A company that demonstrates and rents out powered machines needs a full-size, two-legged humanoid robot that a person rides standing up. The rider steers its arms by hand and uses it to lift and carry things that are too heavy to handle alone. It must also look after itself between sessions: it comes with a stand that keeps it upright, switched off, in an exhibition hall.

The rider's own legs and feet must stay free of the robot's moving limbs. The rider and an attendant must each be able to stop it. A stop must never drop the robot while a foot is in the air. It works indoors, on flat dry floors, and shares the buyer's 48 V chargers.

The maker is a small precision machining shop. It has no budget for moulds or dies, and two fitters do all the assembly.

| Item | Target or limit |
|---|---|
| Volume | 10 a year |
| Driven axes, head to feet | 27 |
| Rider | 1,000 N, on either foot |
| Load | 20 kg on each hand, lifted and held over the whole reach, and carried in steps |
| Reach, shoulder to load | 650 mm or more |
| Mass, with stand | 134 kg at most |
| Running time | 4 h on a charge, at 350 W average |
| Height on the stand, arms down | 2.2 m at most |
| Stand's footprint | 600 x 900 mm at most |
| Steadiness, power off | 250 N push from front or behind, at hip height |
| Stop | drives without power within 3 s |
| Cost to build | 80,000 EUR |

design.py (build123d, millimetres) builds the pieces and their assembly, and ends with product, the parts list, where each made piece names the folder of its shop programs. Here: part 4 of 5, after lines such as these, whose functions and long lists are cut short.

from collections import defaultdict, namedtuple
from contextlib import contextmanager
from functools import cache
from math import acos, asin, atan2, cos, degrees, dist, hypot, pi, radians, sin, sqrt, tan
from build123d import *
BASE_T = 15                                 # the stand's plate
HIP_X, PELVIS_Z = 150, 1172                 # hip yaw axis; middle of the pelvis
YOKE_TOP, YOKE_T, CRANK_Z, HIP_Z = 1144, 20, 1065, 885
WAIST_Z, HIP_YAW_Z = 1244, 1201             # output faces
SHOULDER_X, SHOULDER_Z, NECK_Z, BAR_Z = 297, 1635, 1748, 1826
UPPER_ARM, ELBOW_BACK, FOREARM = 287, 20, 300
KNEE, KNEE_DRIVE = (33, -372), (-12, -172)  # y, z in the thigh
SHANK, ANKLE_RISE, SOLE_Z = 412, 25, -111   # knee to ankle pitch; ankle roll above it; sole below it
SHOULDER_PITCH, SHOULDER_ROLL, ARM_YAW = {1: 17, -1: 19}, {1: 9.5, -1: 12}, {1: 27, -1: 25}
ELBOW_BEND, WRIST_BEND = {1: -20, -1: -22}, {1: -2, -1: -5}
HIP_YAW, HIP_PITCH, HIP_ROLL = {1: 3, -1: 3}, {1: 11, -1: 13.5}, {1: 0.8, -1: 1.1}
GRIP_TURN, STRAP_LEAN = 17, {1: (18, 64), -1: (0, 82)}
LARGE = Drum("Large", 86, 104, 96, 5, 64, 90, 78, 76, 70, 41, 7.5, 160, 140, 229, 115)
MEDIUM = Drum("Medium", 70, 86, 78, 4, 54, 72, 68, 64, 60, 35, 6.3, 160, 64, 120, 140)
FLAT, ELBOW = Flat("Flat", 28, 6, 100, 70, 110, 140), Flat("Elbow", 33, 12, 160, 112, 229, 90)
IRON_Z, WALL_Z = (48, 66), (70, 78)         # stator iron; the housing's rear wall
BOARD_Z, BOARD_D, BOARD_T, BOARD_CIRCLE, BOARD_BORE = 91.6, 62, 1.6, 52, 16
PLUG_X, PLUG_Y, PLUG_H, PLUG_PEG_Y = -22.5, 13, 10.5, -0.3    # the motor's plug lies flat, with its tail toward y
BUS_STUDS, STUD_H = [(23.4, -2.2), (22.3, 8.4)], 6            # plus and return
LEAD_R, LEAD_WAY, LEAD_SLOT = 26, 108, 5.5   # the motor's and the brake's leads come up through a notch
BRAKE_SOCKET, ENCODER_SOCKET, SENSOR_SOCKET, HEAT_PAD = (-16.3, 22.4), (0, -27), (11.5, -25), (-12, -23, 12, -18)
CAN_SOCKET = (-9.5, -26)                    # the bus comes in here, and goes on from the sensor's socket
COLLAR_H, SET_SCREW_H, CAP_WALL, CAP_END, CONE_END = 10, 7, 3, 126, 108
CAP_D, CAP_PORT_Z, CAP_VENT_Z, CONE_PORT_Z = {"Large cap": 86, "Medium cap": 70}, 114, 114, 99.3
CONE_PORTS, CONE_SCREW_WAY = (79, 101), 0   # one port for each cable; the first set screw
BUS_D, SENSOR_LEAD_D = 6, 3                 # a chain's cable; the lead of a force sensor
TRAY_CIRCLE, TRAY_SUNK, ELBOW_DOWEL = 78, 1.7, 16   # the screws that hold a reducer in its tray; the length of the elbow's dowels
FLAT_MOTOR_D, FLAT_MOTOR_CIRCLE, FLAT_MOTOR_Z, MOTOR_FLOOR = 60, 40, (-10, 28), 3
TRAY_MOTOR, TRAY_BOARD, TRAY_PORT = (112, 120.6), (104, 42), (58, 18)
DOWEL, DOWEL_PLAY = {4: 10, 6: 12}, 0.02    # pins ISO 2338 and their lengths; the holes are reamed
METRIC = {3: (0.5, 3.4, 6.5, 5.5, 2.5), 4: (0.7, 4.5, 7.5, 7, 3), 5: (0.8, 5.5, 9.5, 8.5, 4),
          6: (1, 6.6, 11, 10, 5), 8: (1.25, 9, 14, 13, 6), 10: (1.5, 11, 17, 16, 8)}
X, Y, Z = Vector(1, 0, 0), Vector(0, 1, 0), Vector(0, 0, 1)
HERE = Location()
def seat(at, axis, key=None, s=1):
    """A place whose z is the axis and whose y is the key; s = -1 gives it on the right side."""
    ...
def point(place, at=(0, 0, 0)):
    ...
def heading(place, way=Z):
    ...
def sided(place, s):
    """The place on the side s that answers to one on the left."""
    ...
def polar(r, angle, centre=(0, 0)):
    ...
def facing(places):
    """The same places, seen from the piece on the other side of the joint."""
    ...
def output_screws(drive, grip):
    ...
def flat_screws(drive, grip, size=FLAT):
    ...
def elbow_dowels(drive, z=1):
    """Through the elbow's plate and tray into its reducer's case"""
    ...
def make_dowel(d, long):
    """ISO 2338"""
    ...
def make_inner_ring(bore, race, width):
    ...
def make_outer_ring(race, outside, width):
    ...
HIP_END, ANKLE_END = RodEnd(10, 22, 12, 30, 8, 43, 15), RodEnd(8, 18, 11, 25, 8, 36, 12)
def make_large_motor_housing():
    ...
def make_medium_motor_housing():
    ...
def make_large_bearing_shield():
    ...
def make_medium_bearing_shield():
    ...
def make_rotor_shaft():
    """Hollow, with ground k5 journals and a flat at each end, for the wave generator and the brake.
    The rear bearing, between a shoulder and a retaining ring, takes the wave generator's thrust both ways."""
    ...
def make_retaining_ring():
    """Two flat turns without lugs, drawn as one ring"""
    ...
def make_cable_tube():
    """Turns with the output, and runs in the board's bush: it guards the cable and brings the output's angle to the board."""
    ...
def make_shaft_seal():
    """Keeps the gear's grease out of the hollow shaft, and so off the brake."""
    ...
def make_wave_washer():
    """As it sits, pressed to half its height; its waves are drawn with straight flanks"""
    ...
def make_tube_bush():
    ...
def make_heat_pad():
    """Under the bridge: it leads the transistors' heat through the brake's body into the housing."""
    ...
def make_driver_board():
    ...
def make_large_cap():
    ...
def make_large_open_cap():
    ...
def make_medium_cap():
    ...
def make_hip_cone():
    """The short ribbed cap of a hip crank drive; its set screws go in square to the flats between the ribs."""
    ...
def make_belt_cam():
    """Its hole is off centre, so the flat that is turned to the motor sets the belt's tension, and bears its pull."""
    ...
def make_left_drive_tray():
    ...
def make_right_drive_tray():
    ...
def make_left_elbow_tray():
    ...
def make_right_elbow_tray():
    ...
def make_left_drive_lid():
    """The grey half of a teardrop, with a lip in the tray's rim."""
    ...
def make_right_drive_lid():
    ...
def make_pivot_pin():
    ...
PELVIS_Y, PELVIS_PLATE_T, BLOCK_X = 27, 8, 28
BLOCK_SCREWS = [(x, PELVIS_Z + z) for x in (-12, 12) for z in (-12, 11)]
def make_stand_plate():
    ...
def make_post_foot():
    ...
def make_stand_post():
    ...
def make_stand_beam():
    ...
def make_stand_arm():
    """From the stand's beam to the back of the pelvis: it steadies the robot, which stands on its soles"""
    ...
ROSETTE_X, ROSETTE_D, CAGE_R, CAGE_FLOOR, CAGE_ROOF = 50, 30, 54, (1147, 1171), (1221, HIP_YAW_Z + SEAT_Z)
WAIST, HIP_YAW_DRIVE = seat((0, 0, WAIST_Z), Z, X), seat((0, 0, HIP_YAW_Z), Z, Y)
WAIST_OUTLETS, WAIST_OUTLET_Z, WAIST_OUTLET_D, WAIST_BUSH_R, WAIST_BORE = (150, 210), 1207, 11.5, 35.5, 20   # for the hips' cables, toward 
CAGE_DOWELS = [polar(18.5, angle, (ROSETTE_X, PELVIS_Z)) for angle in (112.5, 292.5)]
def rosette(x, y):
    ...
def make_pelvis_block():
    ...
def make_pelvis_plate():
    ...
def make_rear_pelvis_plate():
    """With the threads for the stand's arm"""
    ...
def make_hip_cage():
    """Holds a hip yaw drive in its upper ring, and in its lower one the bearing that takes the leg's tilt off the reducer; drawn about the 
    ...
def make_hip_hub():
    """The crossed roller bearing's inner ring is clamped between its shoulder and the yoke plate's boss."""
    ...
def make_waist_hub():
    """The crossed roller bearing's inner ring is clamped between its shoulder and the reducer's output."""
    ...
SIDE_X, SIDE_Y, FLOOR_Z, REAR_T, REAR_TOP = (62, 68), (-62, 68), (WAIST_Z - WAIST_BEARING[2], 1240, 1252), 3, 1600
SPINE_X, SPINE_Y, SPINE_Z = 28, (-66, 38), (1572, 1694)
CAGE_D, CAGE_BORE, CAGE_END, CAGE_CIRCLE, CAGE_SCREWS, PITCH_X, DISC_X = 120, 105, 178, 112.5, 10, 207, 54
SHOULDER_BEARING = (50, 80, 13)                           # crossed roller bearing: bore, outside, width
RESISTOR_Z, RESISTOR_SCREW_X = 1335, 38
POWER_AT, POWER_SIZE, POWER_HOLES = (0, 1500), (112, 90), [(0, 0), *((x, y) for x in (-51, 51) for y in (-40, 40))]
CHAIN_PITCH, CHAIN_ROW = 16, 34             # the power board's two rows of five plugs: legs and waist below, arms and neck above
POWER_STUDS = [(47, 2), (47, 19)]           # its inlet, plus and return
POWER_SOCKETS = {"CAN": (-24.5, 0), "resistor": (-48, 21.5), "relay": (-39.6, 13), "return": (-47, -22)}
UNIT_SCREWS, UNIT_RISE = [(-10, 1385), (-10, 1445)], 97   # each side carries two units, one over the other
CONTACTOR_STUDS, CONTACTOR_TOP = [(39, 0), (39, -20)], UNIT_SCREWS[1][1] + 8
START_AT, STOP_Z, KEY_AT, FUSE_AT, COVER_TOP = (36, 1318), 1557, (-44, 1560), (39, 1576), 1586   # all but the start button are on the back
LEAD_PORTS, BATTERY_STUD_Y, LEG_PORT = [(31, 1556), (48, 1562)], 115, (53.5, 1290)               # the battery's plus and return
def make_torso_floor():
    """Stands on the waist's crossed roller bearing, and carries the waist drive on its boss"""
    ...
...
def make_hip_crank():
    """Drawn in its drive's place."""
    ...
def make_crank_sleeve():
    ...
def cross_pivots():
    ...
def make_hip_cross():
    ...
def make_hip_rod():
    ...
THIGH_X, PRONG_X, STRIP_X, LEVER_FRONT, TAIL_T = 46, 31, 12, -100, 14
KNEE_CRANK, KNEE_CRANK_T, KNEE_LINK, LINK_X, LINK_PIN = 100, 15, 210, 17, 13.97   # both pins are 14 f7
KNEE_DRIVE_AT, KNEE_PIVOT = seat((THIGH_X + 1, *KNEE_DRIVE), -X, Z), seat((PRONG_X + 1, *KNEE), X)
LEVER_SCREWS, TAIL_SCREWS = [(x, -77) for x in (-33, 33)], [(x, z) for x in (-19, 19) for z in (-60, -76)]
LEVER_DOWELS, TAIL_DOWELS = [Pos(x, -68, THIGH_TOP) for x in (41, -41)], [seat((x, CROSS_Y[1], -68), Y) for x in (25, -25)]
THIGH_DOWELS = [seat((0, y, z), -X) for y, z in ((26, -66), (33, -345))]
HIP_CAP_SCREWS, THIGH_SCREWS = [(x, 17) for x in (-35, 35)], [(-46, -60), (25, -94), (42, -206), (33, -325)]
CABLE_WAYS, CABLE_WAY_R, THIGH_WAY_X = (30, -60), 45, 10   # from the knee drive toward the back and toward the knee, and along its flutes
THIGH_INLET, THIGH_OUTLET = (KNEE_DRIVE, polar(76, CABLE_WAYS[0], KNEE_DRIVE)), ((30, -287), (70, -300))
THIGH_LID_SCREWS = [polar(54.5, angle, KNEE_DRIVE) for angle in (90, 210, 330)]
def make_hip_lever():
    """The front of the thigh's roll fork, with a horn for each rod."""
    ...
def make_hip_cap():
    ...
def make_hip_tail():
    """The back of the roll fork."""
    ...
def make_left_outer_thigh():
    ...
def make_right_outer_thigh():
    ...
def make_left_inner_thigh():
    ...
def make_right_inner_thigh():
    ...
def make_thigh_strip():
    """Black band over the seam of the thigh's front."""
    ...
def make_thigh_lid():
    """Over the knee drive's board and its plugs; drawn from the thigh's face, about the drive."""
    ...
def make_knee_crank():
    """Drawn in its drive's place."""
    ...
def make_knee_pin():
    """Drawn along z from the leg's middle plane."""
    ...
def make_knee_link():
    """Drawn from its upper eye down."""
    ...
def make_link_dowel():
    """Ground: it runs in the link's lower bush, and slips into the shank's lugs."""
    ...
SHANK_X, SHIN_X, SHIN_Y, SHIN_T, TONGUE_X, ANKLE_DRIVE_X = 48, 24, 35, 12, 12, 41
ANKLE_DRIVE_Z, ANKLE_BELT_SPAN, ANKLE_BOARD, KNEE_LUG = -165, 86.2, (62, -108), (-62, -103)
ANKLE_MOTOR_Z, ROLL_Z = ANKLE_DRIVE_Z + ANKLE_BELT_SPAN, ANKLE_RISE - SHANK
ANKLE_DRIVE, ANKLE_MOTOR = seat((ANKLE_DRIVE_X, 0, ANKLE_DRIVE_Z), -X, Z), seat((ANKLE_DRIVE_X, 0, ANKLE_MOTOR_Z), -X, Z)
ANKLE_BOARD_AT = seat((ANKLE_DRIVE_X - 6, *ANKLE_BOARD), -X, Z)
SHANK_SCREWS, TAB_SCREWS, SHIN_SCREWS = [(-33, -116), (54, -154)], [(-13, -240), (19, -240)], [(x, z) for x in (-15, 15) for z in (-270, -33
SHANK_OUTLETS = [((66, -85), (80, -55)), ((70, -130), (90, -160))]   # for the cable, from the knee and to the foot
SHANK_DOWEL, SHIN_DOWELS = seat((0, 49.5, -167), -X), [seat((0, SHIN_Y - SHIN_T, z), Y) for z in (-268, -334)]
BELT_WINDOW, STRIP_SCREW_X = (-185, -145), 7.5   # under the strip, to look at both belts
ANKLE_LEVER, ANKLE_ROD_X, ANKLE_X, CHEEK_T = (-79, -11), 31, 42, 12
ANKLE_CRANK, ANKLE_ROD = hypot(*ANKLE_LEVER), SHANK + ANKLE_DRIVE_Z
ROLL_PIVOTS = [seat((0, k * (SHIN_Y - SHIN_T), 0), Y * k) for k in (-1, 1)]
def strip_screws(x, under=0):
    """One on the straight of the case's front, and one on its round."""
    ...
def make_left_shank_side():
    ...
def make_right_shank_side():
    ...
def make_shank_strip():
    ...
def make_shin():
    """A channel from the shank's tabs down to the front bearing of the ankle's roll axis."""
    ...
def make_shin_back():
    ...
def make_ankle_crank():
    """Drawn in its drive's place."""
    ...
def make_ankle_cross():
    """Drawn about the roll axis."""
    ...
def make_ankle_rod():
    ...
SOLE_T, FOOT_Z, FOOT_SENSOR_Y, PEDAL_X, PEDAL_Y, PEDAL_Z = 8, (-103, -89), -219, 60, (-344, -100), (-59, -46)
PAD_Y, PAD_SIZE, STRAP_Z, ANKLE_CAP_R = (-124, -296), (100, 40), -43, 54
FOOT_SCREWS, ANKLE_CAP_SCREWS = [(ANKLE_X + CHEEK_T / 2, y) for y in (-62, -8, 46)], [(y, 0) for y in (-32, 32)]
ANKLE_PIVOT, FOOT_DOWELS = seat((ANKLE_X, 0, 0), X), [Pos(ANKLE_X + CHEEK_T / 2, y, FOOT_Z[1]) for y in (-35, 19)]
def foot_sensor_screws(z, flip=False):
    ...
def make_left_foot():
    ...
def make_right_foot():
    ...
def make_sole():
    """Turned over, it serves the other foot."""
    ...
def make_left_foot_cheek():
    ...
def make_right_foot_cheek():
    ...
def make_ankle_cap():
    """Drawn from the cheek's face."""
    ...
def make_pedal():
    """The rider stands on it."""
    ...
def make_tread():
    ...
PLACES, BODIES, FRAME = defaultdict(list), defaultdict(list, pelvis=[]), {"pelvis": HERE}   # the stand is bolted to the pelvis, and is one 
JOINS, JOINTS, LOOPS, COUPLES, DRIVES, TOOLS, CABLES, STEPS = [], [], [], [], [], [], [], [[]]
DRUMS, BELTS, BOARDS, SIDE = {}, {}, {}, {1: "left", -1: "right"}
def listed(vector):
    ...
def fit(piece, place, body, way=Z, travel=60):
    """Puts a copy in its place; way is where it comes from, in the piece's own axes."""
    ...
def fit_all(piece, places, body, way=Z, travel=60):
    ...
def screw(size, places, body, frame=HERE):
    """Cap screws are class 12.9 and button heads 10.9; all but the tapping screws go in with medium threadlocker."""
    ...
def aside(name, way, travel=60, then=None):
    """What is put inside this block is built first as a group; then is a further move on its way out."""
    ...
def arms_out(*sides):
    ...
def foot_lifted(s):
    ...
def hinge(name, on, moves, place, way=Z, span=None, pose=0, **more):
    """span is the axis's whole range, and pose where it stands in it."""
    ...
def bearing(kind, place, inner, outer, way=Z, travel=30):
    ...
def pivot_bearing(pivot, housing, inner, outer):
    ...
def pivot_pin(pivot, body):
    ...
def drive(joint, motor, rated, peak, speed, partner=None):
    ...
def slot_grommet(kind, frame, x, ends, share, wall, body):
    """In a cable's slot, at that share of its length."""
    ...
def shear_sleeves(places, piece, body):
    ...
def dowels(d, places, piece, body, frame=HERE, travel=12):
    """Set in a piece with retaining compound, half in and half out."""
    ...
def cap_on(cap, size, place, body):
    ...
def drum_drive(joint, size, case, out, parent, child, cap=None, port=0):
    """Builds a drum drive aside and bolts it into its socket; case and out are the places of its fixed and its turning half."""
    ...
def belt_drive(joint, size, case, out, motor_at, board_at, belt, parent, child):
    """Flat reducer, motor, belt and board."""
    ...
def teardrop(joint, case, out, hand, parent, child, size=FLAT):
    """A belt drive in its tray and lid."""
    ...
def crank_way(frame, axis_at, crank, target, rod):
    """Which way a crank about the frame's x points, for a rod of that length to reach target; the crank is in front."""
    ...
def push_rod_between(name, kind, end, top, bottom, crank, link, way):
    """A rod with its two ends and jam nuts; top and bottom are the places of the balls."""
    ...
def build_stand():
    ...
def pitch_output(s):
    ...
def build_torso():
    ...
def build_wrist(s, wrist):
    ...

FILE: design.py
def build_arm(s):
    side, hand = SIDE[s], SIDE[s].title()
    shoulder, upper, elbow, fore, wrist = (f"{side} {link}" for link in ("shoulder", "upper arm", "elbow", "forearm", "wrist"))
    a = FRAME[shoulder]
    b = FRAME[upper] = a * Rot(0, -s * SHOULDER_ROLL[s], 0)
    c = FRAME[elbow] = b * Rot(0, 0, s * ARM_YAW[s])
    d = FRAME[fore] = c * Pos(0, *ELBOW_AT) * Rot(-ELBOW_BEND[s], 0, 0)
    e = FRAME[wrist] = d * Pos(0, 0, -FOREARM) * Rot(-WRIST_BEND[s], 0, 0)
    hinge(f"{side} shoulder roll", shoulder, upper, a, -Y * s, (-10, 90), SHOULDER_ROLL[s])
    hinge(f"{side} arm yaw", upper, elbow, b, Z * s, (-60, 60), ARM_YAW[s], after=arms_out(s))
    hinge(f"{side} elbow", elbow, fore, d, -X, (-25, 120), ELBOW_BEND[s], after=arms_out(s))
    hinge(f"{side} wrist pitch", fore, wrist, e, -X, (-45, 45), WRIST_BEND[s], after=arms_out(s))
    half_turn, roll_out = Rot(0, 90 - 90 * s, 0), b * sided(ROLL_DRIVE, s)
    housing = fit("Shoulder ring", a * half_turn, shoulder, X)
    fit_all("Screw M6x50", output_screws(pitch_output(s), 40), shoulder, travel=160)
    inner, outer = bearing("RB5013", a * sided(ROLL_DRIVE, s) * Pos(0, 0, -SHOULDER_BEARING[2]), upper, shoulder, travel=50)
    drive(f"{side} shoulder roll", drum_drive(f"{side} shoulder roll", LARGE, a * sided(ROLL_DRIVE, s), roll_out, shoulder, upper, "Large cap", 180), LARGE.rated, LARGE.peak, LARGE.speed)
    JOINS.extend([[outer, housing, "glue"], [inner, fit("Roll hub", roll_out, upper, -Z), "press"]])
    with aside(f"{side} arm", heading(b, Y), 4, heading(b, X * s) * 160):
        case, out = b * YAW_DRIVE, c * seat(YAW_DRIVE.position, Z, X, s)
        sleeve = fit("Drum sleeve", case, upper)
        shear_sleeves(pad_screws(case, PAD, 2), sleeve, upper)
        inner, outer = bearing("RA5008", case * Pos(0, 0, -YAW_BEARING[2]), elbow, upper, travel=50)
        drive(f"{side} arm yaw", drum_drive(f"{side} arm yaw", MEDIUM, case, out, upper, elbow, "Medium cap"), MEDIUM.rated, MEDIUM.peak, MEDIUM.speed)
        fit("Arm plate", b * Pos(0, PAD + ARM_PLATE_T / 2) * Rot(0, 0, 90 - 90 * s) * Pos(0, -PAD - ARM_PLATE_T / 2), upper, Y * s)
        fit_all("Wide washer", pad_screws(case, PAD + ARM_PLATE_T, 2), upper, travel=10)
        screw("Button screw M6x35", pad_screws(case, PAD + ARM_PLATE_T + 1.6, 2), upper)
        screw("Button screw M6x30", pad_screws(case, PAD + ARM_PLATE_T)[2:], upper)
        hub = fit("Elbow hub", out, elbow, -Z)
        JOINS.extend([[outer, sleeve, "glue"], [inner, hub, "glue"]])
        screw("Screw M6x40", output_screws(out, 30), elbow)
        shear_sleeves([out * place for place in elbow_screws(ELBOW_PAD, 2)], hub, elbow)
        plate = fit(f"{hand} elbow plate", c, elbow, X * s)
        screw("Button screw M6x30", elbow_screws(ELBOW_PAD + ELBOW_TAB), elbow, out)
        case, out = c * sided(ELBOW_DRIVE, s), d * sided(FOREARM_DRIVE, s)
        JOINS.extend([pin, plate, "glue"] for pin in fit_all("Long dowel", facing(elbow_dowels(case, -(ELBOW_DOWEL + 1) / 2)), elbow, travel=20))
        drive(f"{side} elbow", teardrop(f"{side} elbow", case, out, s, elbow, fore, ELBOW), ELBOW.rated, ELBOW.peak, ELBOW.speed)
        screw("Screw M4x25", flat_screws(case, ELBOW_GRIP, ELBOW), elbow)
        with aside(f"{side} forearm", heading(d, -X * s), 30):
            fit(f"{hand} forearm", d, fore)
            case, ear = d * sided(WRIST_DRIVE, s), e * sided(EAR_DRIVE, s)
            drive(f"{side} wrist pitch", teardrop(f"{side} wrist pitch", case, ear, s, fore, wrist), FLAT.rated, FLAT.peak, FLAT.speed)
            screw("Screw M4x20", flat_screws(case, 14), fore)
            fit("Wrist ear", e * Rot(0, 0, 90 - 90 * s), wrist, -X, 40)
            screw("Screw M6x30", output_screws(ear, 20), wrist)
            build_wrist(s, e)
        screw("Screw M6x35", output_screws(out, 25), fore)
        fit("Forearm lid", d * Pos(s * (FOREARM_X + 1) - 1, 0), fore, -X * s, 20)
        screw("Button screw M3x8", [seat((FOREARM_X, y, z), -X, s=s) for y, z in LID_SCREWS], fore, d)
    screw("Screw M6x75", output_screws(roll_out, ROLL_HUB + ARM_PLATE_T), upper)


def leg_frames(s):
    """Yoke, hip cross, thigh, shank, ankle cross and foot, with the knee bent so far that the sole lies flat on the stand."""
    yoke = Pos(s * HIP_X, 0, HIP_Z) * Rot(0, 0, s * HIP_YAW[s])
    cross = yoke * Rot(HIP_PITCH[s], 0, 0)
    thigh, low, high = cross * Rot(0, s * HIP_ROLL[s], 0), HIP_PITCH[s], 60
    for _ in range(40):
        bend = (low + high) / 2
        shank = thigh * Pos(0, *KNEE) * Rot(-bend, 0, 0)
        up = heading(shank.inverse())
        ankle = shank * Pos(0, 0, ROLL_Z) * Rot(0, degrees(atan2(up.X, up.Z)), 0)
        foot = ankle * Pos(0, 0, -ANKLE_RISE) * Rot(-degrees(asin(up.Y)), 0, 0)
        low, high = (bend, high) if foot.position.Z + SOLE_Z < BASE_T else (low, bend)
    return yoke, cross, thigh, shank, ankle, foot, bend


def build_foot(s, at):
    side, body, cross = SIDE[s], f"{SIDE[s]} foot", f"{SIDE[s]} ankle"
    with aside(body, -Z, 80):
        base = fit(f"{side.title()} foot", at, body)
        dowels(6, [sided(place, t) for place in FOOT_DOWELS for t in (1, -1)], base, body, at)
        for t in (1, -1):
            with aside(f"{side} foot's {SIDE[t]} cheek", Z, 20):
                pivot_bearing(at * sided(ANKLE_PIVOT, t), fit(f"{SIDE[t].title()} foot cheek", at, body), cross, body)
        screw("Screw M6x20", [seat((x, y, FOOT_Z[0] + 7), -Z, s=t) for x, y in FOOT_SCREWS for t in (1, -1)], body, at)
        fit("Foot sensor", at, body)
        screw("Screw M5x16", foot_sensor_screws(FOOT_Z[0] + 6, True), body, at)
        JOINS.append([fit("Sole", at * Pos(0, 0, SOLE_Z + SOLE_T / 2) * Rot(0, 90 - 90 * s, 0) * Pos(0, 0, -SOLE_T / 2), body, -Z * s, 20), base, "glue"])
        pedal = fit("Pedal", at, body)
        screw("Screw M5x16", foot_sensor_screws(PEDAL_Z[0] + 7), body, at)
        JOINS.extend([tread, pedal, "glue"] for tread in fit_all("Tread", [at * Pos(0, y, PEDAL_Z[1] - 2) for y in PAD_Y], body, travel=20))


def fit_straps(s, at):
    for y, lean in zip(PAD_Y, STRAP_LEAN[s]):
        fit("Strap", at * Pos(0, y, STRAP_Z) * Rot(lean, 0, 0) * Rot(0, 0, 90 + 90 * s), f"{SIDE[s]} foot", travel=80)
        for t in (1, -1):
            screw("Button screw M5x12", [seat((PEDAL_X + 3, y, STRAP_Z), X, s=t)], f"{SIDE[s]} foot", at)


def build_shank(s, at, ankle, foot, link):
    side = SIDE[s]
    body, cross, sole, thigh = f"{side} shank", f"{side} ankle", f"{side} foot", f"{side} thigh"
    lever = lambda t: foot * seat((ANKLE_ROD_X, *ANKLE_LEVER), X, s=t)
    crank = {t: f"{side} {'outer' if t == s else 'inner'} ankle crank" for t in (1, -1)}
    out = {t: at * seat((t * ANKLE_DRIVE_X, 0, ANKLE_DRIVE_Z), -X * t, crank_way(at, (t * ANKLE_ROD_X, 0, ANKLE_DRIVE_Z), ANKLE_CRANK, lever(t).position, ANKLE_ROD)) for t in (1, -1)}

    def half(t):
        with aside(f"{side} shank's {SIDE[t]} half", heading(at, X * t), 40):
            case, piece = at * sided(ANKLE_DRIVE, t), fit(f"{SIDE[t].title()} shank side", at, body)
            pivot_bearing(at * seat((PRONG_X + 1, 0, 0), X, s=t), piece, thigh, body)
            FRAME[crank[t]] = out[t]
            hinge(crank[t], body, crank[t], case)
            motor = belt_drive(crank[t], FLAT, case, out[t], at * sided(ANKLE_MOTOR, t), at * sided(ANKLE_BOARD_AT, t), "Short belt", body, crank[t])
            axes = [f"{side} ankle pitch", f"{side} ankle roll"][::t * s]
            drive(axes[0], motor, *((2 * FLAT.rated, 200, FLAT.speed) if t == s else (54, 85, 300)), axes[1])
            screw("Screw M4x12", flat_screws(case, 4), body)
            fit("Ankle crank", out[t], crank[t], -Z, 30)
            screw("Screw M6x20", output_screws(out[t], 10), crank[t])
        return piece
    with aside(body, heading(at, -Z), 70):
        first = half(1)
        dowels(4, [SHANK_DOWEL], first, body, at)
        JOINS.append([fit("Link dowel", at * seat((0, *KNEE_LUG), X), body, -Z, 70), first, "glue"])
        with aside(f"{side} knee link", heading(at, -X), 60):
            bar = fit("Knee link", link, f"{side} knee link")
            JOINS.extend([bush, bar, "press"] for bush in fit_all("Link bush", [link * seat((0, 0, z), X) for z in (0, -KNEE_LINK)], f"{side} knee link", travel=40))
        with aside(f"{side} shin", heading(at, -X), 40):
            pivots = [at * Pos(0, 0, ROLL_Z) * pivot for pivot in ROLL_PIVOTS]
            shin = fit("Shin", at, body)
            pivot_bearing(pivots[0], shin, cross, body)
            dowels(6, SHIN_DOWELS, shin, body, at)
            fit("Ankle cross", ankle, cross, Y)
            with aside(f"{side} shin's back", heading(at, Y), 20):
                pivot_bearing(pivots[1], fit("Shin back", at, body), cross, body)
            screw("Screw M6x25", [seat((x, SHIN_Y + 1, z), Y) for x, z in SHIN_SCREWS], body, at)
            for pivot in pivots:
                pivot_pin(pivot, cross)
        fit("Shank strip", at, body, -X, 40)
        half(-1)
        for kind, ends in zip(("Shank grommet", "Foot lead grommet"), SHANK_OUTLETS):
            slot_grommet(kind, at, 0, ends, 0.4, first, body)
        for size, places in zip(("M3x8", "M3x6"), zip(strip_screws(STRIP_SCREW_X), strip_screws(-STRIP_SCREW_X))):
            screw(f"Button screw {size}", places, body, at)
        screw("Screw M5x40", [seat((-30, y, z), -X) for y, z in SHANK_SCREWS], body, at)
        screw("Screw M8x55", [seat((s * SHIN_X, y, z), X * s) for y, z in TAB_SCREWS], body, at)
        fit_all("Nut M8", [at * seat((-s * SHIN_X, y, z), -X * s) for y, z in TAB_SCREWS], body, travel=15)
        build_foot(s, foot)
        for t in (1, -1):
            pivot_pin(foot * sided(ANKLE_PIVOT, t), cross)
            cap = foot * seat((ANKLE_X + CHEEK_T, 0, 0), X, s=t)
            fit("Ankle cap", cap, sole, travel=20)
            fit_all("Screw M4x16", [cap * Pos(*hole, 5) for hole in ANKLE_CAP_SCREWS], sole, travel=60)
            top = out[t] * seat((0, ANKLE_CRANK, ANKLE_DRIVE_X - ANKLE_ROD_X), -Z)
            for ball, link_body in ((top, crank[t]), (lever(t), sole)):
                fit("Hard washer M8", ball * Pos(0, 0, ANKLE_END.half), link_body, -Z, 10)
            push_rod_between(crank[t].replace("crank", "rod"), "Ankle", ANKLE_END, top, lever(t), crank[t], sole, heading(at, -Y))
            for ball, size, head, link_body in ((top, "Screw M8x50", SHANK_X + 11, crank[t]), (lever(t), "Screw M8x45", ANKLE_X + CHEEK_T, sole)):
                screw(size, [Pos(0, 0, head - ANKLE_ROD_X)], link_body, ball)
                fit("Lock nut M8", ball * seat((0, 0, -ANKLE_END.half), -Z), link_body, travel=12)
        fit_straps(s, foot)


def build_thigh(s, at, cross, shank, ankle, foot):
    side, hand = SIDE[s], SIDE[s].title()
    body, hip, crank, rod = (f"{side} {link}" for link in ("thigh", "hip", "knee crank", "knee link"))
    lug = point(shank, (0, *KNEE_LUG))
    case = at * sided(KNEE_DRIVE_AT, s)
    out = FRAME[crank] = at * seat((s * (THIGH_X + 1), *KNEE_DRIVE), -X * s, crank_way(at, (0, *KNEE_DRIVE), KNEE_CRANK, lug, KNEE_LINK))
    pin = out * seat((0, KNEE_CRANK, THIGH_X + 1), -Z)
    link = Plane(pin.position, x_dir=heading(at, X), z_dir=pin.position - lug).location
    hinge(crank, body, crank, case)
    hinge(rod, crank, rod, pin)
    LOOPS.append({"between": [rod, f"{side} shank"], "at": listed(lug), "axis": listed(heading(at, X))})
    with aside(f"{side} lower leg", -Z, 90):
        outer = fit(f"{hand} outer thigh", at, body)
        drive(f"{side} knee", drum_drive(crank, LARGE, case, out, body, crank), 168, 275, 95)   # through the crank and link
        dowels(6, [sided(place, s) for place in THIGH_DOWELS], outer, body, at)
        JOINS.append([fit("Thigh strip", at, body, -X * s, 30), outer, "glue"])
        inner = fit(f"{hand} inner thigh", at, body, -X * s, 70)
        slot_grommet("Thigh grommet", at, -s * THIGH_WAY_X, THIGH_INLET, 0.9, inner, body)
        slot_grommet("Thigh grommet", at, 0, THIGH_OUTLET, 0.6, outer, body)
        fit_all("Screw M6x30", [at * seat((-20, y, z), -X, s=s) for y, z in THIGH_SCREWS], body, travel=60)
        fit("Thigh lid", at * seat((-THIGH_X, *KNEE_DRIVE), -X, Z, s), body, travel=20)
        screw("Button screw M3x10", [seat((-THIGH_X - 3, y, z), -X, s=s) for y, z in THIGH_LID_SCREWS], body, at)
        for place, half in zip(LEVER_DOWELS + TAIL_DOWELS, 2 * [outer, inner][::s]):
            dowels(4, [place], half, body, at)
        pivots = [at * pivot for pivot in cross_pivots()]
        with aside(f"{side} lever", heading(at), 20):
            pivot_bearing(pivots[0], fit("Hip lever", at, body), hip, body)
        fit_all("Screw M8x50", [at * Pos(x, y, THIGH_TOP + 35) for x, y in LEVER_SCREWS], body, travel=125)
        fit("Hip cross", cross, hip, Y, 30)
        with aside(f"{side} tail", heading(at, Y), 30):
            pivot_bearing(pivots[1], fit("Hip tail", at, body), hip, body)
        screw("Screw M6x25", [seat((x, CROSS_Y[1] + TAIL_T, z), Y) for x, z in TAIL_SCREWS], body, at)
        for pivot in pivots:
            pivot_pin(pivot, hip)
        fit("Hip cap", at, body, -Y, 20)
        screw("Button screw M3x10", [seat((x, LEVER_FRONT - 4, z), -Y) for x, z in HIP_CAP_SCREWS], body, at)
        build_shank(s, shank, ankle, foot, link)
        for t in (1, -1):
            pivot_pin(at * sided(KNEE_PIVOT, t), body)
        with aside(crank, heading(out, -Z), 70):
            fit("Knee crank", out, crank)
            fit("Knee pin", pin, crank, -Z, 20)
            screw("Screw M8x25", [Pos(0, 0, THIGH_X + 1 + KNEE_CRANK_T)], crank, pin)
        screw("Screw M6x16", output_screws(out, 6), crank)
        end = pin * seat((0, 0, -LINK_X - 0.3), -Z)
        fit("Wide washer", end, crank, travel=10)
        screw("Screw M6x12", [Pos(0, 0, 1.6)], crank, end)


def build_leg(s):
    side = SIDE[s]
    names = yoke_body, hip, thigh_body, shank_body, ankle_body, foot_body = [f"{side} {link}" for link in ("yoke", "hip", "thigh", "shank", "ankle", "foot")]
    *frames, bend = leg_frames(s)
    yoke, cross, thigh, shank, ankle, foot = frames
    FRAME.update(zip(names, frames))
    lean = degrees(atan2(KNEE[0], -KNEE[1]))
    hinge(f"{side} hip yaw", "pelvis", yoke_body, yoke, Z * s, (-5, 30), HIP_YAW[s])
    # Pitch ends short of where the rods lie along the roll axis. Pitch and roll add on one crank, so the controller
    # has a combined limit: each degree of roll takes 0.8 off the forward end of pitch and 0.5 off its rear end, and past 25 degrees of pitch roll ends at 15.
    # In stance a crank bears pitch / 2.36 + roll / 1.68: 157 Nm on one leg with the load hanging, 224 Nm with it held in front.
    # Roll has its rated 235 Nm at the standing pitch; the rods' lever on it shortens to give 213, 194 and 185 Nm at 30, 45 and 55 degrees.
    hinge(f"{side} hip pitch", yoke_body, hip, cross, X, (-13, 65), HIP_PITCH[s] + lean)
    hinge(f"{side} hip roll", hip, thigh_body, thigh, -Y * s, (-20, 23), -HIP_ROLL[s])
    hinge(f"{side} knee", thigh_body, shank_body, shank, -X, (0, 105), bend + lean)
    # The ankle's pitch and roll add on one crank too: past 25 degrees with the toes up, each degree takes 2 off either end of roll.
    hinge(f"{side} ankle roll", shank_body, ankle_body, ankle, Y * s, (-20, 20), after=foot_lifted(s))
    hinge(f"{side} ankle pitch", ankle_body, foot_body, foot, X, (-30, 30), bend - HIP_PITCH[s], after=foot_lifted(s))
    cage, out = Pos(s * HIP_X, 0) * Rot(0, 0, 90 - 90 * s), yoke * Pos(0, 0, HIP_YAW_Z - HIP_Z)
    lever = lambda t: thigh * seat((ROD_X, *LEVER), X, s=t)
    crank = {t: f"{side} {'outer' if t == s else 'inner'} hip crank" for t in (1, -1)}
    turns = {t: yoke * seat((t * CRANK_X, 0, HIP_RISE), X * t, crank_way(yoke, (t * ROD_X, 0, HIP_RISE), HIP_CRANK, lever(t).position, HIP_ROD)) for t in (1, -1)}
    with aside(f"{side} leg", -Y, 700):
        frame = fit("Hip cage", cage, "pelvis")
        for k in (1, -1):
            dowels(4, [seat((x, k * PELVIS_Y, z), Y * k, s=s) for x, z in CAGE_DOWELS], frame, "pelvis")
        inner, outer = bearing("RB6013", cage * Pos(0, 0, CAGE_FLOOR[0]), yoke_body, "pelvis", -Z)
        JOINS.extend([[outer, frame, "glue"], [inner, fit("Hip hub", out, yoke_body, travel=160), "press"]])
        drive(f"{side} hip yaw", drum_drive(f"{side} hip yaw", LARGE, cage * HIP_YAW_DRIVE, out, "pelvis", yoke_body, "Large cap", 90 - 90 * s), LARGE.rated, LARGE.peak, LARGE.speed)
        fit("Yoke plate", yoke, yoke_body, -Z, 20)
        screw("Screw M6x80", output_screws(out, 70), yoke_body)
        for t in (1, -1):
            at, case = yoke * Rot(0, 0, 90 - 90 * t), yoke * sided(CRANK_DRIVE, t)
            FRAME[crank[t]] = turns[t]
            hinge(crank[t], yoke_body, crank[t], case)
            with aside(f"{side} hip's {SIDE[t]} fork", -Z, 30):
                fork = fit("Hip fork", at, yoke_body)
                pivot_bearing(at * HIP_PIVOT, fork, hip, yoke_body)
                dowels(6, FORK_DOWELS, fork, yoke_body, at)
                axes = [f"{side} hip pitch", f"{side} hip roll"][::t * s]
                drive(axes[0], drum_drive(crank[t], LARGE, case, turns[t], yoke_body, crank[t]), *((270, 275, 95) if t == s else (235, 275, 135)), axes[1])
                fit("Hip crank", turns[t], crank[t], -Z, 20)
                screw("Screw M6x20", output_screws(turns[t], 10), crank[t])
                fit("Yoke cheek", at, yoke_body, X, 70)
                cap_on("Hip cone", LARGE, case, yoke_body)
                fit("Pod top", at, yoke_body, -Z, 20)
                screw("Screw M4x12", [seat((x, y, POD_Z[2] - 5), -Z) for x, y in POD_TOP_SCREWS], yoke_body, at)
            screw("Screw M6x25", [Pos(x, y, YOKE_Z[1] - 7) for x, y in FORK_SCREWS], yoke_body, at)
            screw("Screw M6x25", [seat((CHEEK_X[1] - 8, y, z), X) for y, z in YOKE_END_SCREWS], yoke_body, at)
        build_thigh(s, thigh, cross, shank, ankle, foot)
        for t in (1, -1):
            at = yoke * Rot(0, 0, 90 - 90 * t)
            pivot_pin(cross * sided(HIP_PIVOT, t), hip)
            fit("Hip pod", at, yoke_body, X, 90)
            fit_all("Screw M4x12", [at * seat((FORK_LEG + 5, y, z), X) for y, z in POD_SCREWS], yoke_body, travel=95)
            pin = turns[t] * Pos(0, HIP_CRANK)
            fit("Crank sleeve", pin, crank[t], travel=20)
            top = pin * Pos(0, 0, ROD_X - CRANK_X)
            fit("Hard washer M10", lever(t) * seat((0, 0, -HIP_END.half), -Z), thigh_body, -Z, 10)
            push_rod_between(crank[t].replace("crank", "rod"), "Hip", HIP_END, top, lever(t), crank[t], thigh_body, heading(top))
            screw("Screw M10x70", [Pos(0, 0, HIP_END.half)], crank[t], top)
            screw("Screw M10x40", [Pos(0, 0, HIP_END.half)], thigh_body, lever(t))
    fit_all("Screw M4x12", rosette(s * ROSETTE_X, PELVIS_Y + 4), "pelvis", travel=200)


def build_robot():
    build_stand()
    build_torso()
    for s in (1, -1):
        build_leg(s)
    fit("Pelvis plate", HERE, "pelvis", -Y)
    screw("Screw M5x16", [seat((x, -PELVIS_Y - PELVIS_PLATE_T, z), -Y) for x, z in BLOCK_SCREWS], "pelvis")
    screw("Screw M4x12", rosette(ROSETTE_X, -PELVIS_Y - 4) + rosette(-ROSETTE_X, -PELVIS_Y - 4), "pelvis")
    for s in (1, -1):
        build_arm(s)


# ---------------------------------------------------------------- cables but for the loops at the grips
MAIN_D, CORE_D, PHASE_D, WIRE_D, STOP_D = 9, 2.6, 1.6, 3, 2   # 16 mm2; a chain's core of 2.5 mm2; a motor's of 0.75; control leads
LANE, STRIPPED, TURN_Z = BUS_D / 2 + 0.1, 14, 117             # two cables side by side; how far a jacket stops short of its last corner
POWER_Y = SIDE_Y[1] - 38                                      # the tails of the power board's plugs


def cable(d, *runs):
    """A cable along runs of corners (body, point), each rounded at a little over three diameters."""
    bodies, spots = zip(*(corner for run in runs for corner in run))
    ways = [(b - a).normalized() for a, b in zip(spots, spots[1:])]
    wanted = [0, *(3.2 * d * tan(radians(u.get_angle(v)) / 2) for u, v in zip(ways, ways[1:])), 0]
    room = [min(1, (b - a).length / (u + v + 0.5)) for a, b, u, v in zip(spots, spots[1:], wanted, wanted[1:])]
    through = [[bodies[0], listed(spots[0]), listed(ways[0])]]
    for k in range(1, len(ways)):
        reach = wanted[k] * min(room[k - 1], room[k])
        through += [[bodies[k], listed(spots[k] + way * along), listed(way)] for way, along in ((ways[k - 1], -reach), (ways[k], reach))][reach < 0.5:]
    CABLES.append({"d": d, "finish": "black rubber", "through": through + [[bodies[-1], listed(spots[-1]), listed(ways[-1])]]})


def along(body, *corners, s=1, place=None):
    """Corners on a body, drawn for the left."""
    return [(body, point(place or FRAME[body], (s * x, y, z))) for x, y, z in corners]


def on_board(joint, *corners):
    """Corners over a driver board."""
    parent, top = BOARDS[joint]
    return along(parent, *corners, place=top)


def to_studs(joint, corner):
    """The ways of two cores from a corner to a driver board's terminals; they keep clear of the encoder's hub."""
    here = point(BOARDS[joint][1].inverse(), corner)
    angle = degrees(atan2(here.Y, here.X))
    round_hub = [(*polar(21, angle / 2), 9)] * (abs(angle) > 105 and hypot(here.X, here.Y) > 12 and here.Z < 14)
    arch = lambda stud: [(*stud, here.Z - 5)] * (hypot(here.X, here.Y) < 12 and here.Z > 20)
    return [on_board(joint, *round_hub, *arch(stud), (*stud, STUD_H)) for stud in BUS_STUDS]


def power_plug(column, row, s=1):
    """A chain's plug on the power board: its tail, and the corner in front of it. The hips' plugs are longer."""
    x, y, z = column * CHAIN_PITCH, POWER_Y - 6 * ((column, row) == (1, -1)), POWER_AT[1] + row * CHAIN_ROW
    return along("torso", (x, y, z), (x, y - 10, z), s=s)

def chain(source, load, *runs):
    """A length of a chain, from a plug of the power board or from a driver, to a driver. Its jacket stops short at both ends, and its cores go on."""
    corners = [corner for run in runs for corner in run]
    if source not in BOARDS:
        tail, front = power_plug(*source)
        corners.insert(0, front)
    for end in (load, source):
        (body, last), (_, before) = corners[-1], corners[-2]
        way = (last - before).normalized()
        for k, rest in zip((1, -1), to_studs(end, last) if end in BOARDS else [[tail]] * 2):
            beside = way.cross(rest[0][1] - last).normalized() * k * CORE_D / 2
            cable(CORE_D, [(body, last - way * STRIPPED + beside), (body, last + beside)], [(at, spot + beside * (end not in BOARDS)) for at, spot in rest])
        corners = [(body, last - way * STRIPPED), *corners[-2::-1]]
    cable(BUS_D, corners)


def down_tube(joint, below, x=0, y=0, start=TURN_Z):
    """From a drum's cap through its tube and past its output."""
    parent, child, _, cap = DRUMS[joint]
    return along(parent, (x, y, start), place=cap) + along(child, (x, y, 50), (x, y, -below), place=cap)


def at_port(joint, out, lane=0, inner=20):
    """Through the side of a drum's cap."""
    parent, _, _, cap = DRUMS[joint]
    return along(parent, (lane, out, CAP_PORT_Z), (lane, inner, CAP_PORT_Z), place=cap)


def through_cap(joint, out, below, lane):
    """In at the side of a drum's cap, past its board and down its tube."""
    return at_port(joint, out, lane)[:1] + down_tube(joint, below, lane, 0, CAP_PORT_Z)


def in_cone(joint, angle):
    parent, _, case, _ = DRUMS[joint]
    return along(parent, *((*polar(r, angle), CONE_PORT_Z) for r in (75, 18)), place=case)


def in_end(joint, x, y):
    """Through the end of an open cap."""
    parent, _, case, _ = DRUMS[joint]
    return along(parent, (x, y, CAP_END + 20), (x, y, CAP_END - 18), place=case)


def in_tray(joint, hand, k, out=26):
    """Through a teardrop's floor, in the upper lane (k = 1) or the lower."""
    parent, deck, _ = BELTS[joint]
    u, v = TRAY_PORT
    return along(parent, (u, v + k * LANE, -out), (u, v + k * LANE, 20), s=hand, place=deck)


def lay_drive_leads():
    for joint in BOARDS:
        into_plug = lambda k, high: on_board(joint, (PLUG_X + 3 * k, PLUG_Y + 7 + k, high), (PLUG_X + 3 * k, PLUG_Y + 7 + k, 4), (PLUG_X + 3 * k, PLUG_Y, 4))
        if joint in DRUMS:
            low, edge = IRON_Z[1] + 3.5 - BOARD_Z - BOARD_T, polar(BOARD_D / 2 - 0.3, LEAD_WAY)
            for k in (-1, 0, 1):
                at = polar(1, 120 * k, polar(LEAD_R, LEAD_WAY))
                cable(PHASE_D, on_board(joint, (*at, low), (*at, 9 + k)), into_plug(k, 6)[::2])
            cable(1.4, on_board(joint, (*edge, -7), (*edge, 11), (*BRAKE_SOCKET, 11), (*BRAKE_SOCKET, 5)))   # brake and thermistor
        else:
            parent, _, motor = BELTS[joint]
            toward = point(motor.inverse(), BOARDS[joint][1].position)
            start = lambda z: along(parent, (*polar(FLAT_MOTOR_D / 2, degrees(atan2(toward.Y, toward.X))), z), place=motor)
            for k in (-1, 0, 1):
                cable(PHASE_D, start(23 + 2 * k), into_plug(k, 17 + 2 * k))
            for d, z, socket in ((1.4, 19, BRAKE_SOCKET), (2.5, 26, ENCODER_SOCKET)):
                cable(d, start(z), on_board(joint, (*socket, 15), (*socket, 5)))


def lay_supply():
    (plus, back), lower, upper = LEAD_PORTS, CONTACTOR_TOP + 6, CONTACTOR_TOP + 6 + UNIT_RISE
    (x, rear), (_, front), (u, v), (_, w), lug = *CONTACTOR_STUDS, *POWER_STUDS, SIDE_Y[1] - 29
    lead = lambda d, *corners: cable(d, along("torso", *corners))
    socket = lambda name, y: (POWER_AT[0] + POWER_SOCKETS[name][0], y, POWER_AT[1] + POWER_SOCKETS[name][1])
    from_battery = lambda port: [(port[0], BATTERY_STUD_Y, 1518), (port[0], BATTERY_STUD_Y, port[1])]
    lead(MAIN_D, *from_battery(plus), (plus[0], 45, upper), (x, rear + 6, upper))   # battery, upper contactor, lower contactor, power board
    lead(MAIN_D, (x - 6, front, upper), (-6, front, upper), (-6, front, lower), (x - 6, front, lower))
    lead(MAIN_D, (x, rear + 6, lower), (u, lug, lower), (u, lug, POWER_AT[1] + v - 10))
    lead(MAIN_D, *from_battery(back), (back[0], lug, back[1]), (u, lug, POWER_AT[1] + w + 10))   # the return
    lead(3.5, (x, rear, upper + 4), (x, rear, FUSE_AT[1]), (FUSE_AT[0], 35, FUSE_AT[1]))         # tap, fuse, converter, and its return
    lead(WIRE_D, (FUSE_AT[0] - 5, 43, FUSE_AT[1]), (-30, 43, FUSE_AT[1]), (-57, 22, FUSE_AT[1] - 4), (-57, 16, 1500), (-57, 16, 1453))
    lead(WIRE_D, socket("return", POWER_Y + 17), socket("return", 15), (-47, 15, 1453))
    lead(4.5, (-40, 0, 1410), (-22, 0, 1410), (-22, 26, 1410))                                   # 12 V to computer and relay
    lead(WIRE_D, (-50, -24, 1453), (-50, -24, 1474))
    lead(4.5, (-41, 30, 1452), (-41, 30, 1468), (-36, 16, 1500), socket("CAN", POWER_Y + 14))       # CAN pairs
    lead(4.5, socket("resistor", POWER_Y + 6), socket("resistor", 18), (-54, 22, 1470), (-56, 40, 1440), (-56, 59, 1370), (-38, 59, RESISTOR_Z + 15))   # braking resistor
    lead(STOP_D, (-30, 59, RESISTOR_Z + 15), (-30, 59, 1362), (-52, 52, 1366), (-52, 22, 1440), (-52, 22, 1484), (-52, 12.5, 1484))       # its thermostat
    for y, z in ((-30, 1520), (-10, 1440)):                                                      # coils and mirror contacts
        lead(WIRE_D, (-39.5, y + 2, 1495), (-18, y + 2, 1495), (2, y + 4, z), (20, y + 4, z))
    lead(WIRE_D, (-39.5, 4, 1540), (-20, 4, 1540), (-6, 18, STOP_Z), (-6, 31, STOP_Z))           # stop button, key, ignition, start button
    lead(WIRE_D, (KEY_AT[0], 43, KEY_AT[1]), (KEY_AT[0], 24, KEY_AT[1] + 4), (KEY_AT[0], 2, KEY_AT[1] + 4), (KEY_AT[0], 2, 1550))
    lead(STOP_D, (KEY_AT[0] - 5, 43, KEY_AT[1]), (KEY_AT[0] - 8, 17, KEY_AT[1]), (KEY_AT[0] - 8, 17, 1453))
    lead(WIRE_D, (-39.5, -12, 1480), (-28, -12, 1480), (-34, 22.5, 1380), (-48, 22.5, 1362), (-50, START_AT[0], 1345), (-50, START_AT[0], START_AT[1] + 10))
    lead(STOP_D, (-39.5, 6, 1482), (-28, 6, 1482), (-24, 30, 1480), (-24, 30, 1452))             # stop signal to the computer; the chopper's input
    lead(STOP_D, (-44, 12.5, 1508), socket("relay", POWER_Y + 14))


def lay_torso_cables():
    chain((0, -1), "waist", in_end("waist", -6.5, 0))
    chain((0, 1), "neck pitch", along("torso", (-24, 20, 1556), (-20, 56, 1574), (-17, 58, 1660)), in_tray("neck pitch", 1, 1))
    chain("neck pitch", "neck shaft", in_tray("neck pitch", 1, -1)[1:], in_tray("neck shaft", -1, -1)[1:])
    for k in (-1, 0, 1):
        x, y = 1.6 * k, 1.8 - 2.7 * abs(k)
        end = [(x, 10, BAR_MID), (k * CAMERA_X, 12, BAR_MID), (k * CAMERA_X, -3, BAR_MID)] if k else [(0, 8, BAR_MID), (0, -5, BAR_MID)]
        cable(WIRE_D, along("torso", (-8 + 3.2 * k, 28, 1452), (-8 + 3.2 * k, 28, 1480), (x, y, 1520), (x, y, SPINE_Z[1])), along("head", (x, y, 12), (x, y + 0.6 * abs(k), POST_TOP_Z), *end))


def lay_arm_cables(s):
    side = SIDE[s]
    shoulder, upper, elbow, fore, wrist, hand = (f"{side} {link}" for link in ("shoulder", "upper arm", "elbow", "forearm", "wrist", "hand"))
    pitch, roll, yaw, bend, wrist_pitch, wrist_roll = (f"{side} {axis}" for axis in ("shoulder pitch", "shoulder roll", "arm yaw", "elbow", "wrist pitch", "wrist roll"))
    x, floor = PITCH_X - SHOULDER_X + SHOULDER_HUB - LANE, FOREARM_X + 7.8
    spine = lambda u, v, z: along("torso", (u, v, 1585), (u, v, SHOULDER_Z + z), s=s)
    in_tube = lambda y, z, u=0: along("torso", (PITCH_X - TURN_Z, y, SHOULDER_Z + z), s=s) + along(shoulder, (x - 50, y, z), (x + u, y + 2.5, z), s=s)
    round_roll = lambda u, y: along(shoulder, (x + u, *polar(58, -30)), (x + u, y, -20), (-u, y, -u), s=s)
    channel = lambda u: along(fore, (floor + u, 112, -56), (floor + u, 58, -13), *((floor + u, *at) for at in CHANNEL[1:]), (44 + u, *CHANNEL[2]), (44 + u, 55, -190), s=s)
    to_grip = lambda u: along(hand, (*polar(52, 60 * s), WRIST_OUTLET_Z + u), (75, 48 * s, u - 30), (GRIP_X + u, 42 * s, -38), (GRIP_X + u, 0, -38), (GRIP_X + u, 0, GRIP_Z + 4))
    # The shoulder's chain: pitch and roll
    chain((1, 1, s), pitch, spine(LANE, 7, 1), in_end(pitch, -6.5 * s, 1)[1:])
    chain(pitch, roll, in_tube(0, LANE), along(shoulder, (x, *polar(106, 30)), s=s), down_tube(roll, 88)[::-1])
    # The lower arm's chain passes them by: arm yaw, elbow, wrist pitch and wrist roll. It crosses the roll axis, and so keeps its length.
    chain((2, 1, s), yaw, along("torso", (12, 12, 1552), s=s), spine(LANE, -7, 0), in_tube(0, -LANE), round_roll(0, 116), at_port(yaw, 116, inner=16))
    chain(yaw, bend, down_tube(yaw, 56), along(elbow, (5, 48, -242), s=s), in_tray(bend, s, 1, 28))
    chain(bend, wrist_pitch, in_tray(bend, s, -1, 28)[::-1], along(elbow, (4, 128, -243), s=s), channel(0), in_tray(wrist_pitch, s, 1, 24))
    chain(wrist_pitch, wrist_roll, in_tray(wrist_pitch, s, -1, 24)[::-1], along(fore, (30, 102, -300), s=s), at_port(wrist_roll, 84, inner=16))
    cable(SENSOR_LEAD_D, on_board(wrist_roll, (*SENSOR_SOCKET, 5), (*SENSOR_SOCKET, TURN_Z - BOARD_Z - BOARD_T)), down_tube(wrist_roll, -1 - WRIST_OUTLET_Z, 0, -1), to_grip(1))
    # The red button's two contacts have a lead of their own to the safety relay, which passes no board; it leaves the grip by the force sensor's bore
    can, (yellow, red) = FRAME[f"{side} grip"], button_places(s)
    back = point(red, (0, 0, -27))
    to_red = along(hand, (GRIP_X - 1.6, 0, GRIP_Z + SENSOR_H + 4)) + along(hand, (back.X, back.Y, SENSOR_H + 3), back, point(red, (0, 0, -18)), place=can)
    cable(STOP_D, along("torso", (-39.5, -6 - 4 * s, 1530), (-14, -6 - 4 * s, 1530)), spine(6.5, -1, -2), in_tube(-4.8, 0, -5), round_roll(-5, 122),
          through_cap(yaw, 122, 48, 4.6 * s), along(elbow, (-4, 70, -236), (-3, 134, -238), s=s), channel(-4.4),
          along(fore, (34, 62, -262), (22, 108, -300), s=s), at_port(wrist_roll, 90, 4.8, 28), down_tube(wrist_roll, 1.6 - WRIST_OUTLET_Z, 0, 1.6, CAP_PORT_Z), to_grip(-1.6)[:-1], to_red)
    back = point(yellow, (0, 0, -27))
    for k in (1, -1):
        cable(1.2, along(hand, point(yellow, (k, 0, -18)), back + X * k, (back.X + k, back.Y, SENSOR_H), place=can))


def lay_leg_cables(s):
    side = SIDE[s]
    yoke, thigh, shank, foot = (f"{side} {link}" for link in ("yoke", "thigh", "shank", "foot"))
    yaw, knee, inner, outer = (f"{side} {axis}" for axis in ("hip yaw", "knee crank", "inner hip crank", "outer hip crank"))
    first, second = [f"{side} outer ankle crank", f"{side} inner ankle crank"][::s]
    (u, v), below, lid = LEG_PORT, 99, THIGH_X + 1 - BOARD_Z - BOARD_T - STUD_H
    under, high, low = HIP_YAW_Z - HIP_Z - below, *CONE_PORTS[::s]
    way_in = lambda way, out: [(x, *polar(r, way, KNEE_DRIVE)) for x, r in ((-THIGH_WAY_X, out), (-THIGH_WAY_X, CABLE_WAY_R), (lid, CABLE_WAY_R))]
    # The hip's chain goes through the waist: yaw and both cranks
    chain((1, -1, s), yaw, along("torso", (LANE, 0, 1410), (LANE, 0, WAIST_Z + 100), s=s),
          along("pelvis", (LANE, 0, WAIST_Z + 20), (LANE, 0.5, WAIST_OUTLET_Z - 2.6), (*polar(80, 61), WAIST_OUTLET_Z - 2), (HIP_X - LANE, 72, 1220), s=s), at_port(yaw, 72, -s * LANE))
    chain(yaw, inner, down_tube(yaw, below, -s * LANE), along(yoke, (-LANE, 76, under), s=s), in_cone(inner, high))
    chain(inner, outer, in_cone(inner, low)[::-1], in_cone(outer, high))
    # The lower leg's chain leaves by the rear cover, in a loop for the waist's turn: knee and both ankle cranks
    chain((2, -1, s), knee, along("torso", (32, 22.5, 1435), (56, 22.5, 1395), (56, 22.5, 1370), (56, 14, 1340), (56, 14, v), (u, 50, v), (u, 115, v), s=s), along("pelvis", (110, 135, v - 20), s=s),
          through_cap(yaw, 90, below, s * LANE), along(yoke, (12, 86, under), (84, 86, 90), (70, 76, -20), s=s), along(thigh, (-THIGH_WAY_X, 120, -45), *way_in(CABLE_WAYS[0], 112), s=s))
    chain(knee, first, along(thigh, *way_in(CABLE_WAYS[1], 76)[::-1], (0, 26, -285.7), (0, 100, -309.7), s=s), along(shank, (0, 98, -16.4), (0, 60, -97.9)))
    for stud in BUS_STUDS:
        cable(CORE_D, on_board(first, (*stud, STUD_H), (0, stud[1], STUD_H + 2)), on_board(second, (0, stud[1], STUD_H + 2), (*stud, STUD_H)))
    # The CAN pair to the second ankle driver hangs in a bow, so that it is plugged in before the shank's halves close
    cable(STOP_D, on_board(first, (*SENSOR_SOCKET, 5), (*SENSOR_SOCKET, 12)), along(shank, (0, 28, -113)), on_board(second, (*CAN_SOCKET, 12), (*CAN_SOCKET, 5)))
    cable(SENSOR_LEAD_D, on_board(second, (*SENSOR_SOCKET, 5)), along(shank, (0, *SHANK_OUTLETS[1][0]), (0, 98, -172), (0, 48, -250), (0, 46, -340), s=s),
          along(foot, (0, 85, -10), (0, 50, -75), (0, FOOT_SENSOR_Y + 42, -75)))


def lay_cables():
    lay_drive_leads()
    lay_supply()
    lay_torso_cables()
    for s in (1, -1):
        lay_arm_cables(s)
        lay_leg_cables(s)


# ---------------------------------------------------------------- materials and bought units
AL, HARD_AL, BLACK_AL = ("aluminium 6061-T6", "aluminium"), ("aluminium 7075-T6", "aluminium"), ("aluminium 6061-T6", "#1b1b1d paint")
SHEET, BLACK_SHEET = ("aluminium 5052-H32", "aluminium"), ("aluminium 5052-H32", "#1b1b1d paint")
STEEL, STAINLESS = ("alloy steel 42CrMo4", "steel"), ("stainless steel 303", "stainless steel")
GREY, LIGHT_GREY, DARK_GREY, BLACK = (("PA12", f"{colour} paint") for colour in ("#5c666c", "#7f8e95", "#40474e", "#1d1d1f"))
AMBER, RUBBER, BOARD = ("acrylic", "#f0a01e plastic"), ("rubber", "black rubber"), ("FR4", "#1d6b3a plastic")
LARGE_REDUCER = "high-torque strain wave reducer unit size 25 in an aluminium case, 160:1, 140 Nm mean, 229 Nm peak, with crossed roller output bearing and seal"
MEDIUM_REDUCER = "high-torque strain wave reducer unit size 20 in an aluminium case, 160:1, 64 Nm mean, 120 Nm peak, with crossed roller output bearing and seal"
FLAT_REDUCER = "flat strain wave reducer unit size 25, 100:1, 75 Nm mean, 110 Nm peak, with hollow input and crossed roller output bearing"
ELBOW_REDUCER = "high-torque strain wave reducer unit size 25, 160:1, 140 Nm mean, 229 Nm peak, with input shaft and crossed roller output bearing"
LARGE_MOTOR = "frameless motor 70 x 18, 48 V 400 W, 1.25 Nm rated at 10 A, 4 Nm peak, with thermistor"
MEDIUM_MOTOR = "frameless motor 60 x 18, 48 V 280 W, 0.7 Nm rated at 7 A, 2.2 Nm peak, with thermistor"
FLAT_MOTOR = "flat brushless motor 60 x 38, 48 V 250 W, 0.5 Nm rated at 6 A, 1.5 Nm peak, with brake, multi-turn absolute encoder and thermistor"
# A brake slips before its gear's momentary limit, 400 Nm in the large and 190 Nm in the medium: at 320 and 120 Nm
BRAKE, MEDIUM_BRAKE = "spring-applied brake 60 x 10, 48 V 5 W, 2 Nm", "spring-applied brake 60 x 10, 48 V 3 W, 0.75 Nm"
DEPTH_CAMERA, WIDE_CAMERA = "stereo depth camera 158 x 34 x 27, 12 V 4 W", "wide-angle camera 40 mm, 12 V 2 W"


def made(folder, material, finish, **more):
    return {"folder": folder, "material": material, "finish": finish, **more}


def bought(name, grams=None, finish="steel", **more):
    return {"bought": name, **({"grams": grams, "finish": finish} if grams else {}), **more}


def threads(places, m, depth):
    return [{"male": False, "d": m, "pitch": METRIC[m][0], "from": listed(place.position), "to": listed(point(place, (0, 0, -depth)))} for place in places]


def copies(piece, shape):
    return [place * shape for place in PLACES[piece]]


if __name__ == "__main__":
    build_robot()
    lay_cables()
    assembly = Compound(children=[
        *copies("Large motor housing", make_large_motor_housing()),  # Large motor housing
        *copies("Medium motor housing", make_medium_motor_housing()),  # Medium motor housing
        *copies("Large bearing shield", make_large_bearing_shield()),  # Large bearing shield
        *copies("Medium bearing shield", make_medium_bearing_shield()),  # Medium bearing shield
        *copies("Rotor shaft", make_rotor_shaft()),  # Rotor shaft
        *copies("Cable tube", make_cable_tube()),  # Cable tube
        *copies("Driver board", make_driver_board()),  # Driver board
        *copies("Large cap", make_large_cap()),  # Large cap
        *copies("Large open cap", make_large_open_cap()),  # Large open cap
        *copies("Medium cap", make_medium_cap()),  # Medium cap
        *copies("Hip cone", make_hip_cone()),  # Hip cone
        *copies("Left drive tray", make_left_drive_tray()),  # Left drive tray
        *copies("Right drive tray", make_right_drive_tray()),  # Right drive tray
        *copies("Left elbow tray", make_left_elbow_tray()),  # Left elbow tray
        *copies("Right elbow tray", make_right_elbow_tray()),  # Right elbow tray
        *copies("Belt cam", make_belt_cam()),  # Belt cam
        *copies("Left drive lid", make_left_drive_lid()),  # Left drive lid
        *copies("Right drive lid", make_right_drive_lid()),  # Right drive lid
        *copies("Pivot pin", make_pivot_pin()),  # Pivot pin
        *copies("Stand plate", make_stand_plate()),  # Stand plate
        *copies("Post foot", make_post_foot()),  # Post foot
        *copies("Stand post", make_stand_post()),  # Stand post
        *copies("Stand beam", make_stand_beam()),  # Stand beam
        *copies("Stand arm", make_stand_arm()),  # Stand arm
        *copies("Pelvis block", make_pelvis_block()),  # Pelvis block
        *copies("Pelvis plate", make_pelvis_plate()),  # Pelvis plate
        *copies("Rear pelvis plate", make_rear_pelvis_plate()),  # Rear pelvis plate
        *copies("Hip cage", make_hip_cage()),  # Hip cage
        *copies("Hip hub", make_hip_hub()),  # Hip hub
        *copies("Waist hub", make_waist_hub()),  # Waist hub
        *copies("Torso floor", make_torso_floor()),  # Torso floor
        *copies("Waist ring", make_waist_ring()),  # Waist ring
        *copies("Torso side", make_torso_side()),  # Torso side
        *copies("Spine", make_spine()),  # Spine
        *copies("Shoulder spool", make_shoulder_spool()),  # Shoulder spool
        *copies("Shoulder cage", make_shoulder_cage()),  # Shoulder cage
        *copies("Shoulder nose", make_shoulder_nose()),  # Shoulder nose
        *copies("Upper rail", make_upper_rail()),  # Upper rail
        *copies("Lower rail", make_lower_rail()),  # Lower rail
        *copies("Rear cover", make_rear_cover()),  # Rear cover
        *copies("Plate lug", make_plate_lug()),  # Plate lug
        *copies("Back plate", make_back_plate()),  # Back plate
        *copies("Chest cover", make_chest_cover()),  # Chest cover
        *copies("Chest plate", make_chest_plate()),  # Chest plate
        *copies("Power board", make_power_board()),  # Power board
        *copies("Left neck cheek", make_left_neck_cheek()),  # Left neck cheek
        *copies("Right neck cheek", make_right_neck_cheek()),  # Right neck cheek
        *copies("Neck bridge", make_neck_bridge()),  # Neck bridge
        *copies("Neck block", make_neck_block()),  # Neck block
        *copies("Neck shaft", make_neck_shaft()),  # Neck shaft
        *copies("Head post", make_head_post()),  # Head post
        *copies("Sensor bar", make_sensor_bar()),  # Sensor bar
        *copies("Bar lid", make_bar_lid()),  # Bar lid
        *copies("Upper fin", make_upper_fin()),  # Upper fin
        *copies("Lower fin", make_lower_fin()),  # Lower fin
        *copies("Upper light guide", make_upper_light_guide()),  # Upper light guide
        *copies("Lower light guide", make_lower_light_guide()),  # Lower light guide
        *copies("Shoulder hub", make_shoulder_hub()),  # Shoulder hub
        *copies("Roll hub", make_roll_hub()),  # Roll hub
        *copies("Shoulder ring", make_shoulder_ring()),  # Shoulder ring
        *copies("Arm plate", make_arm_plate()),  # Arm plate
        *copies("Drum sleeve", make_drum_sleeve()),  # Drum sleeve
        *copies("Elbow hub", make_elbow_hub()),  # Elbow hub
        *copies("Left elbow plate", make_left_elbow_plate()),  # Left elbow plate
        *copies("Right elbow plate", make_right_elbow_plate()),  # Right elbow plate
        *copies("Left forearm", make_left_forearm()),  # Left forearm
        *copies("Right forearm", make_right_forearm()),  # Right forearm
        *copies("Forearm lid", make_forearm_lid()),  # Forearm lid
        *copies("Wrist ear", make_wrist_ear()),  # Wrist ear
        *copies("Wrist end", make_wrist_end()),  # Wrist end
        *copies("Wrist ball", make_wrist_ball()),  # Wrist ball
        *copies("Grip arm", make_grip_arm()),  # Grip arm
        *copies("Left grip", make_left_grip()),  # Left grip
        *copies("Right grip", make_right_grip()),  # Right grip
        *copies("Yoke plate", make_yoke_plate()),  # Yoke plate
        *copies("Hip fork", make_hip_fork()),  # Hip fork
        *copies("Yoke cheek", make_yoke_cheek()),  # Yoke cheek
        *copies("Pod top", make_pod_top()),  # Pod top
        *copies("Hip pod", make_hip_pod()),  # Hip pod
        *copies("Hip crank", make_hip_crank()),  # Hip crank
        *copies("Crank sleeve", make_crank_sleeve()),  # Crank sleeve
        *copies("Hip cross", make_hip_cross()),  # Hip cross
        *copies("Hip rod", make_hip_rod()),  # Hip rod
        *copies("Hip lever", make_hip_lever()),  # Hip lever
        *copies("Hip cap", make_hip_cap()),  # Hip cap
        *copies("Hip tail", make_hip_tail()),  # Hip tail
        *copies("Left outer thigh", make_left_outer_thigh()),  # Left outer thigh
        *copies("Right outer thigh", make_right_outer_thigh()),  # Right outer thigh
        *copies("Left inner thigh", make_left_inner_thigh()),  # Left inner thigh
        *copies("Right inner thigh", make_right_inner_thigh()),  # Right inner thigh
        *copies("Thigh strip", make_thigh_strip()),  # Thigh strip
        *copies("Thigh lid", make_thigh_lid()),  # Thigh lid
        *copies("Knee crank", make_knee_crank()),  # Knee crank
        *copies("Knee pin", make_knee_pin()),  # Knee pin
        *copies("Knee link", make_knee_link()),  # Knee link
        *copies("Link dowel", make_link_dowel()),  # Link dowel
        *copies("Left shank side", make_left_shank_side()),  # Left shank side
        *copies("Right shank side", make_right_shank_side()),  # Right shank side
        *copies("Shank strip", make_shank_strip()),  # Shank strip
        *copies("Shin", make_shin()),  # Shin
        *copies("Shin back", make_shin_back()),  # Shin back
        *copies("Ankle crank", make_ankle_crank()),  # Ankle crank
        *copies("Ankle cross", make_ankle_cross()),  # Ankle cross
        *copies("Ankle rod", make_ankle_rod()),  # Ankle rod
        *copies("Left foot", make_left_foot()),  # Left foot
        *copies("Right foot", make_right_foot()),  # Right foot
        *copies("Sole", make_sole()),  # Sole
        *copies("Left foot cheek", make_left_foot_cheek()),  # Left foot cheek
        *copies("Right foot cheek", make_right_foot_cheek()),  # Right foot cheek
        *copies("Ankle cap", make_ankle_cap()),  # Ankle cap
        *copies("Pedal", make_pedal()),  # Pedal
        *copies("Tread", make_tread()),  # Tread
        *copies("Bearing 6804 inner", make_inner_ring(20, 23.8, 7)),  # Bearing 6804 inner
        *copies("Bearing 6804 outer", make_outer_ring(23.8, 32, 7)),  # Bearing 6804 outer
        *copies("Bearing 6003 inner", make_inner_ring(17, 22.8, 10)),  # Bearing 6003 inner
        *copies("Bearing 6003 outer", make_outer_ring(22.8, 35, 10)),  # Bearing 6003 outer
        *copies("Bearing RA5008 inner", make_inner_ring(50, 56, 8)),  # Bearing RA5008 inner
        *copies("Bearing RA5008 outer", make_outer_ring(56, 66, 8)),  # Bearing RA5008 outer
        *copies("Bearing RB6013 inner", make_inner_ring(60, 73, 13)),  # Bearing RB6013 inner
        *copies("Bearing RB6013 outer", make_outer_ring(73, 90, 13)),  # Bearing RB6013 outer
        *copies("Bearing RB5013 inner", make_inner_ring(50, 65, 13)),  # Bearing RB5013 inner
        *copies("Bearing RB5013 outer", make_outer_ring(65, 80, 13)),  # Bearing RB5013 outer
        *copies("Wave washer", make_wave_washer()),  # Wave washer
        *copies("Retaining ring", make_retaining_ring()),  # Retaining ring
        *copies("Shaft seal", make_shaft_seal()),  # Shaft seal
        *copies("Tube bush", make_tube_bush()),  # Tube bush
        *copies("Heat pad", make_heat_pad()),  # Heat pad
        *copies("Dowel 4", make_dowel(4, DOWEL[4])),  # Dowel 4
